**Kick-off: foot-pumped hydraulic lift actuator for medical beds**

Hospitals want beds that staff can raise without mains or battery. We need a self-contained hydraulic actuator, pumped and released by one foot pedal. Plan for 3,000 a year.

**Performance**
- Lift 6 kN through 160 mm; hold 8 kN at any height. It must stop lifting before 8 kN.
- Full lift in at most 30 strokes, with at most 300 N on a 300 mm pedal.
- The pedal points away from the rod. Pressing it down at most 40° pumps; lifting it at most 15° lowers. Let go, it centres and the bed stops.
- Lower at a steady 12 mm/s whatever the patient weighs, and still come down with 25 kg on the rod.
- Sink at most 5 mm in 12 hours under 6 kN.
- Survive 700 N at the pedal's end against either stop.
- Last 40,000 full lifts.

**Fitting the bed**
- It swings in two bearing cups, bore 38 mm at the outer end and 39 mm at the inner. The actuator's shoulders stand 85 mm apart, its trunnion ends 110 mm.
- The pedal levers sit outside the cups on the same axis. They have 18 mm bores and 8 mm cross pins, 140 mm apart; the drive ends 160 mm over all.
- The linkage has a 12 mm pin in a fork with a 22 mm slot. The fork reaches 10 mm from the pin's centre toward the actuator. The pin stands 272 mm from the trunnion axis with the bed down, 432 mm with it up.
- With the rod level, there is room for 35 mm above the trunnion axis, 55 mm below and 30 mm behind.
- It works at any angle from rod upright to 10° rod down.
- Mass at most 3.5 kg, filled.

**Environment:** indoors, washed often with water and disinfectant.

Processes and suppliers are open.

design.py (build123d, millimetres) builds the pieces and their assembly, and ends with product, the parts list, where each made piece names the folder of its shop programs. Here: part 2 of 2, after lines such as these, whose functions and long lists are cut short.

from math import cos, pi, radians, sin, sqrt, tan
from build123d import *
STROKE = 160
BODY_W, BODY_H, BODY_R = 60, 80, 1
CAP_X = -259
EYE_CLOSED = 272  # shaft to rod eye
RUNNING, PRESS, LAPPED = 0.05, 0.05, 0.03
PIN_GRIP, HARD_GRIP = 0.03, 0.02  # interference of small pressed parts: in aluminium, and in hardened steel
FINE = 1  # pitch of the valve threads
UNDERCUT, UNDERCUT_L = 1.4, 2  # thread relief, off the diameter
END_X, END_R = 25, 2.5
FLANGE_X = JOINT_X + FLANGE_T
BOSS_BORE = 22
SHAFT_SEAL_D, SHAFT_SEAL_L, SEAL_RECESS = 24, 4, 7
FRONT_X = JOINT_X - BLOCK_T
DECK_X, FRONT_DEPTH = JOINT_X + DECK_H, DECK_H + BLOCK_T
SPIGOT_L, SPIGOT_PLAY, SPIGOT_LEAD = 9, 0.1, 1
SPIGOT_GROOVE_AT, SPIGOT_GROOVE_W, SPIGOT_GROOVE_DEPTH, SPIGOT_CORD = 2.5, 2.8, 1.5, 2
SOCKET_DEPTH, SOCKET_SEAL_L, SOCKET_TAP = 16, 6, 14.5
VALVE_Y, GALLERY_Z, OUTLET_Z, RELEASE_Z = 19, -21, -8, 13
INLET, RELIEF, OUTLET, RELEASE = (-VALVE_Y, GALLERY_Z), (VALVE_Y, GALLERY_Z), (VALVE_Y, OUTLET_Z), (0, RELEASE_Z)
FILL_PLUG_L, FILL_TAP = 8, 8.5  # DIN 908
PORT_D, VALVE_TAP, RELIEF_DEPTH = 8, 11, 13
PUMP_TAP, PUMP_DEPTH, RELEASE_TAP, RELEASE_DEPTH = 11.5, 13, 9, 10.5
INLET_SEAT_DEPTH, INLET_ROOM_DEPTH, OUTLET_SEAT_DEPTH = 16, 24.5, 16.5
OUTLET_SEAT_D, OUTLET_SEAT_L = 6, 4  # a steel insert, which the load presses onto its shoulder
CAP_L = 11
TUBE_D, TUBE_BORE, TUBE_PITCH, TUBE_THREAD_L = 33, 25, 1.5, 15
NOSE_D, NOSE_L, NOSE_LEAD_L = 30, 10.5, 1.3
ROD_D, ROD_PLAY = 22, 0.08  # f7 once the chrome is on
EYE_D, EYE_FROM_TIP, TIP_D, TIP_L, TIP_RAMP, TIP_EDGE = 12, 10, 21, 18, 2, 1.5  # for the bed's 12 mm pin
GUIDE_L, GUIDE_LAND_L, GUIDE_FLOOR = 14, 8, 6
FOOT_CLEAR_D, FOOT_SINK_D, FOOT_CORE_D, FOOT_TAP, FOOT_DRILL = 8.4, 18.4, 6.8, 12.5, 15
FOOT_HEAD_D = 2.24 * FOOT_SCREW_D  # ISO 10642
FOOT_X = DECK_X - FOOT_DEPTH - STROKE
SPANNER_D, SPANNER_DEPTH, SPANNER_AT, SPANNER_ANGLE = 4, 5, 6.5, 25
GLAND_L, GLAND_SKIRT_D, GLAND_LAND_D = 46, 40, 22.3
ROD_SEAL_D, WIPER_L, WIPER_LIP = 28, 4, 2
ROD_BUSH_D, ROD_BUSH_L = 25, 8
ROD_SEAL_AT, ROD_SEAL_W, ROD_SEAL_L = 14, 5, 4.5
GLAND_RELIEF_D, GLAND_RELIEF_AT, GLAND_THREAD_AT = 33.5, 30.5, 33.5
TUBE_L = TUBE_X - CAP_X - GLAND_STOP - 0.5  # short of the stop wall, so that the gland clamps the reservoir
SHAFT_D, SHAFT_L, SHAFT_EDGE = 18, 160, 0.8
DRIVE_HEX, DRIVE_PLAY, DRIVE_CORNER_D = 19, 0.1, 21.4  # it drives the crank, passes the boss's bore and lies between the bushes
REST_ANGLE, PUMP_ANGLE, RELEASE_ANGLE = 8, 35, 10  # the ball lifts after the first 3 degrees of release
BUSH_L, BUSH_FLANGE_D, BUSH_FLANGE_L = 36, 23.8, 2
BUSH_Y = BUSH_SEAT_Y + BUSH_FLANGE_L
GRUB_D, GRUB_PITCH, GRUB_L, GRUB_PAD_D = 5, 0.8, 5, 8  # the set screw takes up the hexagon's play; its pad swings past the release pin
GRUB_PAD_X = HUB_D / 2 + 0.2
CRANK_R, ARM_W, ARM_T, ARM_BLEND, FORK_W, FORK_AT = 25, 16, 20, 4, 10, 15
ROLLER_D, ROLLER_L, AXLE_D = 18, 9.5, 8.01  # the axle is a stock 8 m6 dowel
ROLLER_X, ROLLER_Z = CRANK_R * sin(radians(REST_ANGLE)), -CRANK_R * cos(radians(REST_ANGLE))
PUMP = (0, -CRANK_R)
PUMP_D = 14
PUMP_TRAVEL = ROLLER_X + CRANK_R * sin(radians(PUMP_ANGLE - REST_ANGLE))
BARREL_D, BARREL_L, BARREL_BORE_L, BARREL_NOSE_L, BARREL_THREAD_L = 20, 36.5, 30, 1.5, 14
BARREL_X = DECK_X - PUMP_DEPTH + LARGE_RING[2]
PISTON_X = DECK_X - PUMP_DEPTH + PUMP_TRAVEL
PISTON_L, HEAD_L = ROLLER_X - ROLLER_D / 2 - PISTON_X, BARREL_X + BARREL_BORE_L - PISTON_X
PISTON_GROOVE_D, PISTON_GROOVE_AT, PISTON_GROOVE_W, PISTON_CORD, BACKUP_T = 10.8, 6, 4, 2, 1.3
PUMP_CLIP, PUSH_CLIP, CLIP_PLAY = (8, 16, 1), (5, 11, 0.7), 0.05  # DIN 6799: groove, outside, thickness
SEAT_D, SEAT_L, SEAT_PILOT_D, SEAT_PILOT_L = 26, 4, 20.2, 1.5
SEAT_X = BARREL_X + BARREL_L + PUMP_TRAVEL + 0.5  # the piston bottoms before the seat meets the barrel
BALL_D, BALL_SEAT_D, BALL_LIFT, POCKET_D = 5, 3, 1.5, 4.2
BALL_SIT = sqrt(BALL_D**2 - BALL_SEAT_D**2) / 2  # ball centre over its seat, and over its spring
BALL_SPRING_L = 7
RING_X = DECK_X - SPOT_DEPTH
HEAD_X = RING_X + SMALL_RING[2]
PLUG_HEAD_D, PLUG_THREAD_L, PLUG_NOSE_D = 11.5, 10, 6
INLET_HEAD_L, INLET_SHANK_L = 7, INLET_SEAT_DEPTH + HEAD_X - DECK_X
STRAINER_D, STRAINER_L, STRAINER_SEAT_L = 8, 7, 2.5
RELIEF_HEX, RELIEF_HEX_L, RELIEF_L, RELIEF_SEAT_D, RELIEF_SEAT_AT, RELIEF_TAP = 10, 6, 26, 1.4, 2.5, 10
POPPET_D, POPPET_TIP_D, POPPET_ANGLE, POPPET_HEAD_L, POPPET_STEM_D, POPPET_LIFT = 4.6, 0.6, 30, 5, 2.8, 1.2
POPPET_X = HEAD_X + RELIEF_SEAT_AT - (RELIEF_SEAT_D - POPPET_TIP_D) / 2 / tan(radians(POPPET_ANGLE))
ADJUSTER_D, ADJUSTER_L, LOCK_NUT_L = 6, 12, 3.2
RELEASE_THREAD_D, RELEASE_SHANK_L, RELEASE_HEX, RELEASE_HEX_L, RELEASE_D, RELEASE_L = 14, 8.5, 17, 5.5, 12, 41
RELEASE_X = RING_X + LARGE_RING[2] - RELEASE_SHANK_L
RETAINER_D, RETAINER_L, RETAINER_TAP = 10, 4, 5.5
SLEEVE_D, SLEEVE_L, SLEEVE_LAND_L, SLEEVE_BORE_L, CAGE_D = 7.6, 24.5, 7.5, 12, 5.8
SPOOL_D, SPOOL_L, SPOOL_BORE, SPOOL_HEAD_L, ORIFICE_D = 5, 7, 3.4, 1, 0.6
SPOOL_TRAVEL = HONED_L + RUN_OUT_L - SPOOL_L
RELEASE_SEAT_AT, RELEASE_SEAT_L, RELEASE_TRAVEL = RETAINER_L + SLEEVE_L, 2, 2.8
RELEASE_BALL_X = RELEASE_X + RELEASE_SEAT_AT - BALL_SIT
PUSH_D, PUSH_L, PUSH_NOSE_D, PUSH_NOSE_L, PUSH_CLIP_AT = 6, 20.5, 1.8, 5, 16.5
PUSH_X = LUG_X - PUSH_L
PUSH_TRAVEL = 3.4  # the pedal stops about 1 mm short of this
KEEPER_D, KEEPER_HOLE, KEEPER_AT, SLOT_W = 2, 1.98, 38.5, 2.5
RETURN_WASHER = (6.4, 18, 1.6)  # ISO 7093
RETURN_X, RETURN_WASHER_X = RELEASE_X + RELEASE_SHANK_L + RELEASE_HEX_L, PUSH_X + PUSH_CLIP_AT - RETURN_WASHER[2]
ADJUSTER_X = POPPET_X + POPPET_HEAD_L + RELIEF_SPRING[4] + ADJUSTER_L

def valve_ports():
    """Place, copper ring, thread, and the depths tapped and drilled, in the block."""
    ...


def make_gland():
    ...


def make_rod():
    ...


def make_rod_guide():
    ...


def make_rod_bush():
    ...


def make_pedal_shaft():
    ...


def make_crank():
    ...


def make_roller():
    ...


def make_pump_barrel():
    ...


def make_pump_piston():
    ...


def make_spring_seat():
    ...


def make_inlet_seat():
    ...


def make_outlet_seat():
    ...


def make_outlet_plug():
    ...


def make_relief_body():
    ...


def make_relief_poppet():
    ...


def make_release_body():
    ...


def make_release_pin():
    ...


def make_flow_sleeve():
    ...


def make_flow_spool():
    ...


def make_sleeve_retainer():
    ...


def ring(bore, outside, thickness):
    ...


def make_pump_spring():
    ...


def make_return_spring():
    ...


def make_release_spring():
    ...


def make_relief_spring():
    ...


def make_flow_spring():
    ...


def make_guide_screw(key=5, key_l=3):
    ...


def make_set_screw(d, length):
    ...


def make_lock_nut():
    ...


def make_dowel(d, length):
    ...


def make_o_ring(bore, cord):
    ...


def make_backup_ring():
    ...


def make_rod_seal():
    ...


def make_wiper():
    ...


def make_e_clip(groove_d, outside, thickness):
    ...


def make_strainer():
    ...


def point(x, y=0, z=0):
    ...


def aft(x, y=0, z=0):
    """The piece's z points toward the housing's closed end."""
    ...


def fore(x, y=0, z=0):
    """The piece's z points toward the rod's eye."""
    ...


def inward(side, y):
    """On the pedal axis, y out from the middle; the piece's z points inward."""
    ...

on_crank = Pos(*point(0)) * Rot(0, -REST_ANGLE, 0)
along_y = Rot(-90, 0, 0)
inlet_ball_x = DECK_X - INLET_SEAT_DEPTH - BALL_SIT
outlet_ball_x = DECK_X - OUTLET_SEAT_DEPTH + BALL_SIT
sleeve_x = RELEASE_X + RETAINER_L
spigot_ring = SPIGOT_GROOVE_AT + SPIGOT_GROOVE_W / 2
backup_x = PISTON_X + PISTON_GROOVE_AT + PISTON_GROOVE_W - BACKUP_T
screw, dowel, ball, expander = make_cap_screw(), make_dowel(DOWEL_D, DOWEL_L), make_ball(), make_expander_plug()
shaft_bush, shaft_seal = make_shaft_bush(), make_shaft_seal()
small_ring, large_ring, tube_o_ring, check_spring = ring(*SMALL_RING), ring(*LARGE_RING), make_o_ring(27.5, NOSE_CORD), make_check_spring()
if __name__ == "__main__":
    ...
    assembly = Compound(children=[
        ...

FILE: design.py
        aft(CAP_X + CAP_L + spigot_ring) * make_o_ring(43, SPIGOT_CORD),  # Neck O-ring-1
        aft(CAP_X) * Rot(0, 0, SPANNER_ANGLE) * make_gland(),  # Gland-1
        aft(CAP_X) * make_wiper(),  # Wiper-1
        aft(CAP_X + ROD_SEAL_AT) * make_rod_seal(),  # Rod seal-1
        aft(CAP_X + WIPER_L) * make_rod_bush(),  # Rod bush-1
        fore(FOOT_X - GUIDE_FLOOR) * make_rod(),  # Rod-1
        fore(FOOT_X) * make_rod_guide(),  # Rod guide-1
        aft(FOOT_X - (FOOT_SINK_D - FOOT_HEAD_D) / 2) * make_guide_screw(),  # Guide screw-1

        on_crank * along_y * Rot(0, 0, 90) * make_pedal_shaft(),  # Pedal shaft-1
        on_crank * make_crank(),  # Crank-1
        on_crank * Pos(-DRIVE_HEX / 2 - GRUB_L, 0, 0) * Rot(0, -90, 0) * make_set_screw(GRUB_D, GRUB_L),  # Crank screw-1
        on_crank * Pos(0, -ARM_T / 2, -CRANK_R) * along_y * make_dowel(AXLE_D, ARM_T),  # Roller axle-1
        on_crank * Pos(0, -ROLLER_L / 2, -CRANK_R) * along_y * make_roller(),  # Roller-1
        *[inward(side, BUSH_Y) * shaft_bush for side in (-1, 1)],  # Shaft bush
        *[inward(side, BUSH_Y + SHAFT_SEAL_L) * shaft_seal for side in (-1, 1)],  # Shaft seal

        aft(DECK_X - PUMP_DEPTH, *PUMP) * large_ring,  # Large copper washer-1
        aft(BARREL_X, *PUMP) * make_pump_barrel(),  # Pump barrel-1
        aft(PISTON_X, *PUMP) * make_pump_piston(),  # Pump piston-1
        aft(backup_x - (PISTON_GROOVE_W - BACKUP_T) / 2, *PUMP) * make_o_ring(10.5, PISTON_CORD),  # Piston O-ring-1
        aft(backup_x, *PUMP) * make_backup_ring(),  # Backup ring-1
        aft(DECK_X, *PUMP) * make_pump_spring(),  # Pump spring-1
        aft(SEAT_X, *PUMP) * make_spring_seat(),  # Spring seat-1
        aft(SEAT_X + SEAT_L, *PUMP) * Rot(0, 0, 180) * make_e_clip(*PUMP_CLIP),  # E-clip-1

        aft(HEAD_X, *INLET) * make_inlet_seat(),  # Inlet seat-1
        aft(HEAD_X + INLET_HEAD_L - STRAINER_SEAT_L, *INLET) * make_strainer(),  # Strainer-1
        aft(inlet_ball_x, *INLET) * ball,  # Valve ball-1
        fore(inlet_ball_x - BALL_SIT, *INLET) * check_spring,  # Check spring-1
        aft(DECK_X - OUTLET_SEAT_DEPTH - OUTLET_SEAT_L, *OUTLET) * make_outlet_seat(),  # Outlet seat-1
        aft(HEAD_X, *OUTLET) * make_outlet_plug(),  # Outlet plug-1
        aft(outlet_ball_x, *OUTLET) * ball,  # Valve ball-2
        aft(outlet_ball_x + BALL_SIT, *OUTLET) * check_spring,  # Check spring-2

        aft(HEAD_X, *RELIEF) * make_relief_body(),  # Relief body-1
        aft(POPPET_X, *RELIEF) * make_relief_poppet(),  # Relief poppet-1
        aft(POPPET_X + POPPET_HEAD_L, *RELIEF) * make_relief_spring(),  # Relief spring-1
        aft(ADJUSTER_X, *RELIEF) * make_set_screw(ADJUSTER_D, ADJUSTER_L),  # Relief screw-1
        aft(HEAD_X + RELIEF_L, *RELIEF) * make_lock_nut(),  # Lock nut-1

        aft(RING_X, *RELEASE) * large_ring,  # Large copper washer-2
        aft(RELEASE_X, *RELEASE) * make_release_body(),  # Release body-1
        aft(RELEASE_X, *RELEASE) * make_sleeve_retainer(),  # Sleeve retainer-1
        aft(sleeve_x, *RELEASE) * make_flow_sleeve(),  # Flow sleeve-1
        aft(sleeve_x, *RELEASE) * make_flow_spool(),  # Flow spool-1
        aft(sleeve_x + SPOOL_HEAD_L, *RELEASE) * make_flow_spring(),  # Flow spring-1
        fore(RELEASE_BALL_X - BALL_SIT, *RELEASE) * make_release_spring(),  # Release spring-1
        aft(RELEASE_BALL_X, *RELEASE) * ball,  # Valve ball-3
        aft(PUSH_X, *RELEASE) * make_release_pin(),  # Release pin-1
        Pos(*point(RELEASE_X + KEEPER_AT, -RELEASE_D / 2, RELEASE_Z)) * along_y * make_dowel(KEEPER_D, RELEASE_D),  # Keeper pin-1
        aft(RETURN_X, *RELEASE) * make_return_spring(),  # Return spring-1
        aft(RETURN_WASHER_X, *RELEASE) * ring(*RETURN_WASHER),  # Return washer-1
        aft(PUSH_X + PUSH_CLIP_AT, *RELEASE) * make_e_clip(*PUSH_CLIP),  # Small E-clip-1
    ])

    WHITE = "#e6e5de paint"
    STEEL, ALUMINIUM, BRONZE = "free-cutting steel 11SMnPb30", "aluminium 6061-T6", "phosphor bronze"
    AFT, FORE, NEAR, FAR, BELOW, ABOVE = [1, 0, 0], [-1, 0, 0], [0, -1, 0], [0, 1, 0], [0, 0, -1], [0, 0, 1]
    RATED, HELD, WORKING_BAR, RELIEF_BAR = 6000, 8000, 160, 190
    STOP_TORQUE = 210  # 700 N on a 300 mm pedal, against either stop; pumping the rated load takes 80, friction included
    RAM_AREA = pi * ROD_D**2 / 4
    LIFT_A_STROKE = PUMP_TRAVEL * (PUMP_D / ROD_D) ** 2
    sump, pump_room, ram_room = point(FLANGE_X, -VALVE_Y), point(BARREL_X + HEAD_L / 2, *PUMP), point(FRONT_X)

    def made(folder, material, finish, *threads):
        return {"folder": folder, "material": material, "finish": finish, **({"threads": list(threads)} if threads else {})}

    def bought(name, material, finish, grams, **more):
        return {"bought": name, "material": material, "finish": finish, "grams": grams, **more}

    def thread(male, d, pitch, z0, z1):
        return {"male": male, "d": d, "pitch": pitch, "from": [0, 0, z0], "to": [0, 0, z1]}

    def port(d, y, z, depth):
        return {"male": False, "d": d, "pitch": FINE, "from": [0, y, z], "to": [-depth, y, z]}

    def limits(d, z, size):
        return {"features": [{"at": [d / 2, 0, z], "size": size}]}

    def slide(name, moves, at, axis, travel, **more):
        return {"name": name, "type": "slide", "on": "body", "moves": moves, "at": at, "axis": axis, "range": [0, travel], **more}

    def spring(copy, moves, spot, fixed_x, moving_x):
        return {"copy": copy, "from": ["body", point(fixed_x, *spot)], "to": [moves, point(moving_x, *spot)]}

    def stop(joint, at, *between):
        return {"joint": joint, "at": at, "between": list(between)}

    def flow(bar, source, sink, valve, opening, bore):
        return {"of": "hydraulic oil", "bar": bar, "in": source, "out": sink, "open": {valve: opening}, "shut": {valve: 0}, "bore": bore}

    def put(way, travel, *copies):
        return {"put": list(copies), "from": way, "travel": travel}

    def group(name, first, *steps):
        return {"group": name, "steps": [{"put": [first]}, *steps]}

    def pump_stroke(count):
        return [{"move": {"pedal": PUMP_ANGLE, "lift": count * LIFT_A_STROKE - STROKE, "inlet check": 0, "outlet check": 1}, "seconds": 0.3},
                {"move": {"pedal": 0, "inlet check": 1, "outlet check": 0}, "seconds": 0.2}]

    product = {
        "name": "Foot-pumped hydraulic bed lift actuator, 160 mm stroke, 6 kN",
        "yearly": 3000,
        "pieces": {
            "Housing": made("housing", "aluminium A356", WHITE),  # heat treated to T6 before machining
            "Valve block": made("valve_block", ALUMINIUM, WHITE, port(BARREL_D, *PUMP, PUMP_TAP),
                                *[port(d, *spot, tapped) for spot, _, d, tapped, _ in valve_ports()],
                                {"male": False, "d": TUBE_D, "pitch": TUBE_PITCH, "from": [-FRONT_DEPTH - SPIGOT_L, 0, 0],
                                 "to": [SOCKET_TAP - FRONT_DEPTH - SPIGOT_L, 0, 0]}),
            "Gasket": made("gasket", "rubber NBR", "grey rubber"),
            "Reservoir": made("reservoir", "aluminium 5052-H32", WHITE),
            "Pressure tube": made("pressure_tube", "structural steel S355", "steel",
                                  thread(True, TUBE_D, TUBE_PITCH, NOSE_L + TUBE_THREAD_L, NOSE_L),
                                  thread(True, TUBE_D, TUBE_PITCH, TUBE_L - NOSE_L - TUBE_THREAD_L, TUBE_L - NOSE_L)),
            "Gland": made("gland", ALUMINIUM, WHITE, thread(False, TUBE_D, TUBE_PITCH, GLAND_L, GLAND_THREAD_AT)),
            "Rod": made("rod", "steel C45", "chrome"),
            "Rod guide": made("rod_guide", "brass C360", "brass"),
            "Rod bush": made("rod_bush", BRONZE, "bronze"),
            "Pedal shaft": made("pedal_shaft", "stainless steel 420", "stainless steel"),
            "Shaft bush": made("shaft_bush", BRONZE, "bronze"),
            "Crank": made("crank", "alloy steel 42CrMo4", "steel",
                          {"male": False, "d": GRUB_D, "pitch": GRUB_PITCH, "from": [-GRUB_PAD_X, 0, 0], "to": [-DRIVE_HEX / 2, 0, 0]}),
            "Roller": made("roller", "bearing steel 100Cr6", "steel"),
            "Pump barrel": made("pump_barrel", STEEL, "steel", thread(True, BARREL_D, FINE, BARREL_THREAD_L, BARREL_NOSE_L)),
            "Pump piston": made("pump_piston", "bearing steel 100Cr6", "steel"),
            "Spring seat": made("spring_seat", STEEL, "steel"),
            "Inlet seat": made("inlet_seat", STEEL, "steel", thread(True, PORT_D, FINE, -UNDERCUT_L, -PLUG_THREAD_L)),
            "Outlet seat": made("outlet_seat", STEEL, "steel"),
            "Outlet plug": made("outlet_plug", STEEL, "steel", thread(True, PORT_D, FINE, -UNDERCUT_L, -PLUG_THREAD_L)),
            "Relief body": made("relief_body", STEEL, "steel", thread(True, PORT_D, FINE, -UNDERCUT_L, -PLUG_THREAD_L),
                                thread(False, ADJUSTER_D, FINE, RELIEF_L, RELIEF_L - RELIEF_TAP)),
            "Relief poppet": made("relief_poppet", "bearing steel 100Cr6", "steel"),
            "Release body": made("release_body", STEEL, "steel", thread(True, RELEASE_THREAD_D, FINE, RELEASE_SHANK_L - UNDERCUT_L, 0),
                                 thread(False, RETAINER_D, FINE, 0, RETAINER_TAP)),
            "Release pin": made("release_pin", "bearing steel 100Cr6", "steel"),
            "Flow sleeve": made("flow_sleeve", STEEL, "steel"),
            "Flow spool": made("flow_spool", "bearing steel 100Cr6", "steel"),
            "Sleeve retainer": made("sleeve_retainer", STEEL, "steel", thread(True, RETAINER_D, FINE, 0, RETAINER_L)),
            "Pump spring": made("pump_spring", "spring steel", "steel"),
            "Return spring": made("return_spring", "spring steel", "steel"),
            "Check spring": made("check_spring", "spring steel", "steel"),
            "Release spring": made("release_spring", "spring steel", "steel"),
            "Relief spring": made("relief_spring", "spring steel", "steel"),
            "Flow spring": made("flow_spring", "spring steel", "steel"),
            "Housing screw": {"bought": "ISO4762 M6x20", "finish": WHITE},
            "Guide screw": {"bought": "ISO10642 M8x16"},  # class 10.9
            "Dowel": {"bought": "ISO2338 3x10"},
            "Crank screw": {"bought": "ISO4026 M5x5"},
            "Roller axle": bought("hardened dowel pin ISO 8734 8 x 20", "bearing steel 100Cr6", "steel", 8),
            "Keeper pin": bought("hardened dowel pin ISO 8734 2 x 12", "bearing steel 100Cr6", "steel", 0.3),
            "Valve ball": {"bought": "BALL 5"},
            "Relief screw": {"bought": "ISO4026 M6x12"},
            "Lock nut": {"bought": "ISO4035 M6"},
            "E-clip": {"bought": "DIN6799 8"},
            "Small E-clip": {"bought": "DIN6799 5"},
            "Tube O-ring": {"bought": "ORING 27.5x1.5", "material": "rubber NBR"},  # 90 Shore A
            "Base O-ring": {"bought": "ORING 54x2", "material": "rubber NBR"},
            "Neck O-ring": {"bought": "ORING 43x2", "material": "rubber NBR"},
            "Piston O-ring": {"bought": "ORING 10.5x2", "material": "rubber NBR"},
            "Backup ring": bought("split PTFE backup ring 10.8 x 14 x 1.3", "PTFE", "white plastic", 0.2, flexible=True),
            "Rod seal": bought("polyurethane U-cup rod seal 22 x 28 x 4.5, 400 bar", "TPU", "blue plastic", 1),
            "Wiper": bought("press-in rod wiper 22 x 28 x 4/6, NBR", "rubber NBR", "black rubber", 2),
            "Shaft seal": bought("radial shaft lip seal 18 x 24 x 4, NBR", "rubber NBR", "black rubber", 1.5),
            "Return washer": bought("large washer ISO 7093 6.4 x 18 x 1.6, 300 HV", "steel C45", "steel", 2.8),
            "Small copper washer": bought("copper washer DIN 7603 A 8 x 11.5 x 1", "copper", "copper", 0.5),
            "Large copper washer": bought("copper washer DIN 7603 A 14 x 18 x 1.5", "copper", "copper", 1.3),
            "Expander plug": bought("ball expander plug 5 x 5.5, 350 bar", "stainless steel 303", "stainless steel", 0.7),
            "Fill plug": bought("screw plug DIN 908 M8x1", "stainless steel 304", WHITE, 5, threads=[thread(True, PORT_D, FINE, 0, -FILL_PLUG_L)]),
            "Strainer": bought("press-in mesh strainer 8 x 7, 200 micron", "stainless steel 304", "stainless steel", 0.7),
        },
        "bodies": {
            "body": ["Valve block-1", "Housing-1"],
            "rod": ["Rod-1", "Rod guide-1", "Guide screw-1"],
            "shaft": ["Pedal shaft-1", "Crank-1", "Crank screw-1", "Roller axle-1"],
            "roller": ["Roller-1"],
            "piston": ["Pump piston-1", "Piston O-ring-1", "Backup ring-1", "Spring seat-1", "E-clip-1"],
            "release pin": ["Release pin-1", "Return washer-1", "Small E-clip-1"],
            "release ball": ["Valve ball-3"],
            "inlet ball": ["Valve ball-1"],
            "outlet ball": ["Valve ball-2"],
            "poppet": ["Relief poppet-1"],
            "spool": ["Flow spool-1"],
        },
        "joins": [
            *[[f"Dowel-{n}", "Valve block-1", "press"] for n in (1, 2)],
            *[[f"Expander plug-{n}", "Valve block-1", "crimp"] for n in (1, 2, 3)],  # swaged outward by driving in its ball
            *[[f"{name}-{n}", "Housing-1", "press"] for name in ("Shaft bush", "Shaft seal") for n in (1, 2)],
            ["Rod bush-1", "Gland-1", "press"],
            ["Wiper-1", "Gland-1", "press"],
            ["Outlet seat-1", "Valve block-1", "press"],
            ["Roller axle-1", "Crank-1", "press"],
            ["Strainer-1", "Inlet seat-1", "press"],
            ["Keeper pin-1", "Release body-1", "press"],
            ["Guide screw-1", "Rod-1", "glue"],  # anaerobic thread locker, as on the threads of tube, retainer and crank screw
        ],
        "tolerances": {  # the turned press fits stay tight at both limits
            "Outlet seat": limits(OUTLET_SEAT_D + PIN_GRIP, OUTLET_SEAT_L / 2, "js7"),
            "Shaft bush": limits(BOSS_BORE + PRESS, BUSH_L / 2, "js7"),
            "Rod bush": limits(ROD_BUSH_D + PRESS, ROD_BUSH_L / 2, "js7"),
            "Gland": limits(ROD_BUSH_D, WIPER_L + ROD_BUSH_L / 2, "H7"),
        },
        "joints": [
            {"name": "lift", "type": "slide", "on": "body", "moves": "rod", "at": point(CAP_X), "axis": FORE, "range": [-STROKE, 0]},
            {"name": "pedal", "type": "hinge", "on": "body", "moves": "shaft", "at": point(0), "axis": FAR,
             "range": [-RELEASE_ANGLE, PUMP_ANGLE], "holds_by": "hand"},  # a foot works it; the pump and return springs centre it
            {"name": "roller", "type": "hinge", "on": "shaft", "moves": "roller", "at": point(ROLLER_X, 0, ROLLER_Z), "axis": FAR},
            slide("pump", "piston", point(PISTON_X, *PUMP), FORE, PUMP_TRAVEL),
            slide("push", "release pin", point(PUSH_X, *RELEASE), FORE, PUSH_TRAVEL),
            slide("release", "release ball", point(RELEASE_BALL_X, *RELEASE), FORE, RELEASE_TRAVEL),
            slide("inlet check", "inlet ball", point(inlet_ball_x, *INLET), FORE, BALL_LIFT, holds_by="load"),
            slide("outlet check", "outlet ball", point(outlet_ball_x, *OUTLET), AFT, BALL_LIFT, holds_by="load"),
            slide("relief", "poppet", point(POPPET_X, *RELIEF), AFT, POPPET_LIFT, holds_by="load"),
            slide("flow control", "spool", point(sleeve_x, *RELEASE), AFT, SPOOL_TRAVEL, holds_by="load"),
        ],
        "stops": [
            stop("lift", 0, "Rod guide-1", "Gland-1"),
            stop("lift", -STROKE, "Rod guide-1", "Valve block-1"),
            stop("pedal", PUMP_ANGLE, "Roller-1", "Pump piston-1"),  # the piston has bottomed on the block
            stop("pedal", -RELEASE_ANGLE, "Crank-1", "Housing-1"),
            stop("pump", 0, "Pump piston-1", "Pump barrel-1"),
            stop("pump", PUMP_TRAVEL, "Pump piston-1", "Valve block-1"),
            stop("push", 0, "Release pin-1", "Keeper pin-1"),
            stop("push", PUSH_TRAVEL, "Release pin-1", "Keeper pin-1"),
            stop("release", 0, "Valve ball-3", "Release body-1"),
            stop("release", RELEASE_TRAVEL, "Valve ball-3", "Flow sleeve-1"),
            stop("inlet check", 0, "Valve ball-1", "Inlet seat-1"),
            stop("outlet check", 0, "Valve ball-2", "Outlet seat-1"),
            stop("outlet check", BALL_LIFT, "Valve ball-2", "Outlet plug-1"),
            stop("relief", 0, "Relief poppet-1", "Relief body-1"),
            stop("relief", POPPET_LIFT, "Relief poppet-1", "Relief screw-1"),
            stop("flow control", 0, "Flow spool-1", "Sleeve retainer-1"),
            stop("flow control", SPOOL_TRAVEL, "Flow spool-1", "Flow sleeve-1"),
        ],
        "followers": [
            {"joint": "pump", "between": ["Pump piston-1", "Roller-1"], "toward": -1},
            {"joint": "push", "between": ["Release pin-1", "Crank-1"], "toward": -1},
            {"joint": "release", "between": ["Valve ball-3", "Release pin-1"], "toward": -1},
        ],
        "springs": [
            spring("Pump spring-1", "piston", PUMP, DECK_X, SEAT_X + SEAT_PILOT_L),
            spring("Return spring-1", "release pin", RELEASE, RETURN_X, RETURN_WASHER_X),
            spring("Check spring-1", "inlet ball", INLET, inlet_ball_x - BALL_SIT - BALL_SPRING_L, inlet_ball_x - BALL_SIT),
            spring("Check spring-2", "outlet ball", OUTLET, outlet_ball_x + BALL_SIT + BALL_SPRING_L, outlet_ball_x + BALL_SIT),
            spring("Release spring-1", "release ball", RELEASE, RELEASE_BALL_X - BALL_SIT - BALL_SPRING_L, RELEASE_BALL_X - BALL_SIT),
            spring("Relief spring-1", "poppet", RELIEF, ADJUSTER_X - ADJUSTER_L, POPPET_X + POPPET_HEAD_L),
            spring("Flow spring-1", "spool", RELEASE, sleeve_x + SLEEVE_BORE_L, sleeve_x + SPOOL_HEAD_L),
        ],
        # The unit has no motor, board, sensor or cable. The ram is single acting: foot-pumped oil raises it 6 mm a stroke,
        # and the load lowers it at the speed given. Its brake is the oil behind the outlet and release balls
        "drives": [{"joint": "lift", "by": ["Pressure tube-1", "Rod-1"], "rated": RATED, "peak": round(RELIEF_BAR / 10 * RAM_AREA, -2),
                    "speed": 12, "brake": True}],
        "tools": [{"on": "Rod-1", "at": point(-EYE_CLOSED - STROKE), "payload_kg": 600}],
        "order": [
            {"put": ["Valve block-1"]},
            put(FAR, 10, "Expander plug-1", "Expander plug-2"),
            put(BELOW, 10, "Expander plug-3"),
            put(AFT, 15, "Dowel-1", "Dowel-2"),
            put(AFT, 15, *[f"Small copper washer-{n}" for n in (1, 2, 3)], "Large copper washer-1", "Large copper washer-2"),
            group("relief valve", "Relief body-1", put(AFT, 30, "Relief poppet-1"), put(AFT, 30, "Relief spring-1"),
                  put(AFT, 15, "Relief screw-1"), put(AFT, 15, "Lock nut-1")),
            put(AFT, 15, "@relief valve"),
            put(AFT, 60, "Check spring-1"), put(AFT, 60, "Valve ball-1"), put(AFT, 60, "Inlet seat-1"), put(AFT, 40, "Strainer-1"),
            put(AFT, 60, "Outlet seat-1"), put(AFT, 60, "Valve ball-2"), put(AFT, 60, "Check spring-2"), put(AFT, 60, "Outlet plug-1"),
            group("lowering valve", "Release body-1", put(AFT, 25, "Release pin-1"), put(NEAR, 15, "Keeper pin-1"),
                  put(FORE, 35, "Valve ball-3"), put(FORE, 35, "Release spring-1"), put(FORE, 35, "Flow sleeve-1"),
                  put(FORE, 25, "Flow spring-1"), put(FORE, 25, "Flow spool-1"), put(FORE, 10, "Sleeve retainer-1")),
            put(AFT, 45, "@lowering valve"),
            put(AFT, 45, "Return spring-1"), put(AFT, 10, "Return washer-1"), put(ABOVE, 25, "Small E-clip-1"),
            group("sealed piston", "Pump piston-1", put(FORE, 10, "Backup ring-1"), put(FORE, 10, "Piston O-ring-1")),
            group("pump", "Pump barrel-1", put(FORE, 65, "@sealed piston")),
            put(AFT, 60, "@pump"),
            put(AFT, 60, "Pump spring-1"), put(AFT, 15, "Spring seat-1"), put(BELOW, 35, "E-clip-1"),
            put(FORE, 15, "Base O-ring-1"),
            group("tube", "Pressure tube-1", put(AFT, 10, "Tube O-ring-1"), put(FORE, 10, "Tube O-ring-2")),
            put(FORE, 30, "@tube"),
            group("ram", "Rod-1", put(AFT, 20, "Rod guide-1"), put(AFT, 20, "Guide screw-1")),
            put(FORE, 20, "@ram"),
            put(FORE, 370, "Reservoir-1"),
            group("gland", "Gland-1", put(AFT, 45, "Rod seal-1"), put(FORE, 15, "Rod bush-1"), put(FORE, 10, "Wiper-1"),
                  put(AFT, 40, "Neck O-ring-1")),
            put(FORE, 240, "@gland"),
            group("crank", "Crank-1", put(BELOW, 25, "Roller-1"), put(FAR, 40, "Roller axle-1")),
            group("head", "Housing-1", put(FAR, 45, "Shaft bush-2"), put(FORE, 80, "@crank"),
                  put(NEAR, 140, "Pedal shaft-1"), put(NEAR, 70, "Shaft bush-1"),
                  put([-cos(radians(REST_ANGLE)), 0, -sin(radians(REST_ANGLE))], 80, "Crank screw-1"),
                  put(NEAR, 35, "Shaft seal-1"), put(FAR, 35, "Shaft seal-2")),
            put(AFT, 60, "Gasket-1"),
            put(AFT, 60, "@head"),
            put(AFT, 100, "Housing screw-1", "Housing screw-3"),
            {"put": ["Housing screw-2", "Housing screw-4"], "path": [[22, 0, 0], [0, 0, 20]]},
            put(FORE, 15, "Small copper washer-4"), put(FORE, 15, "Fill plug-1"),
        ],
        "show": [
            {"move": {"pedal": -RELEASE_ANGLE, "flow control": 1.85}, "seconds": 0.3},
            {"move": {"lift": -STROKE}, "seconds": 1.8, "steady": True},
            {"move": {"pedal": 0, "flow control": 0}, "seconds": 0.3},
            *[step for count in range(1, 9) for step in pump_stroke(count)],
        ],
        "carries": [{"on": ["Rod-1"], "newtons": RATED, "way": AFT}],
        "spec": {
            "grams": 2800,
            "size": [END_X + EYE_CLOSED + STROKE + EYE_FROM_TIP, SHAFT_L, BODY_H],
            "work": [{"drive": "pedal", "by": "foot", "out": "pump", "travel": round(PUMP_TRAVEL, 1)}],
            "loads": [
                {"on": "Rod-1", "newtons": HELD, "way": AFT, "at": point(-EYE_CLOSED - STROKE)},
                {"joint": "pedal", "newton_metres": STOP_TORQUE},
                {"on": "Rod-1", "newtons": round(1000 * STOP_TORQUE / (EYE_CLOSED + STROKE)), "way": BELOW,
                 "at": point(-EYE_CLOSED - STROKE)},  # the eye takes the pedal's torque
                {"in": "Pressure tube-1", "bar": round(10 * HELD / RAM_AREA)},
                {"in": "Pump barrel-1", "bar": RELIEF_BAR},
            ],
            "flows": [
                flow(1, sump, pump_room, "inlet check", BALL_LIFT, 2),
                flow(WORKING_BAR, pump_room, ram_room, "outlet check", BALL_LIFT, 2),
                flow(RELIEF_BAR, pump_room, sump, "relief", POPPET_LIFT, 1),
                flow(WORKING_BAR, ram_room, sump, "pedal", -RELEASE_ANGLE, ORIFICE_D),
            ],
        },
        "stands": False,
        "mounted": ["Housing-1"],  # its trunnions swing in the bed's bearings, and the rod's eye is pinned to the linkage
        "part_of": "medical bed",
    }
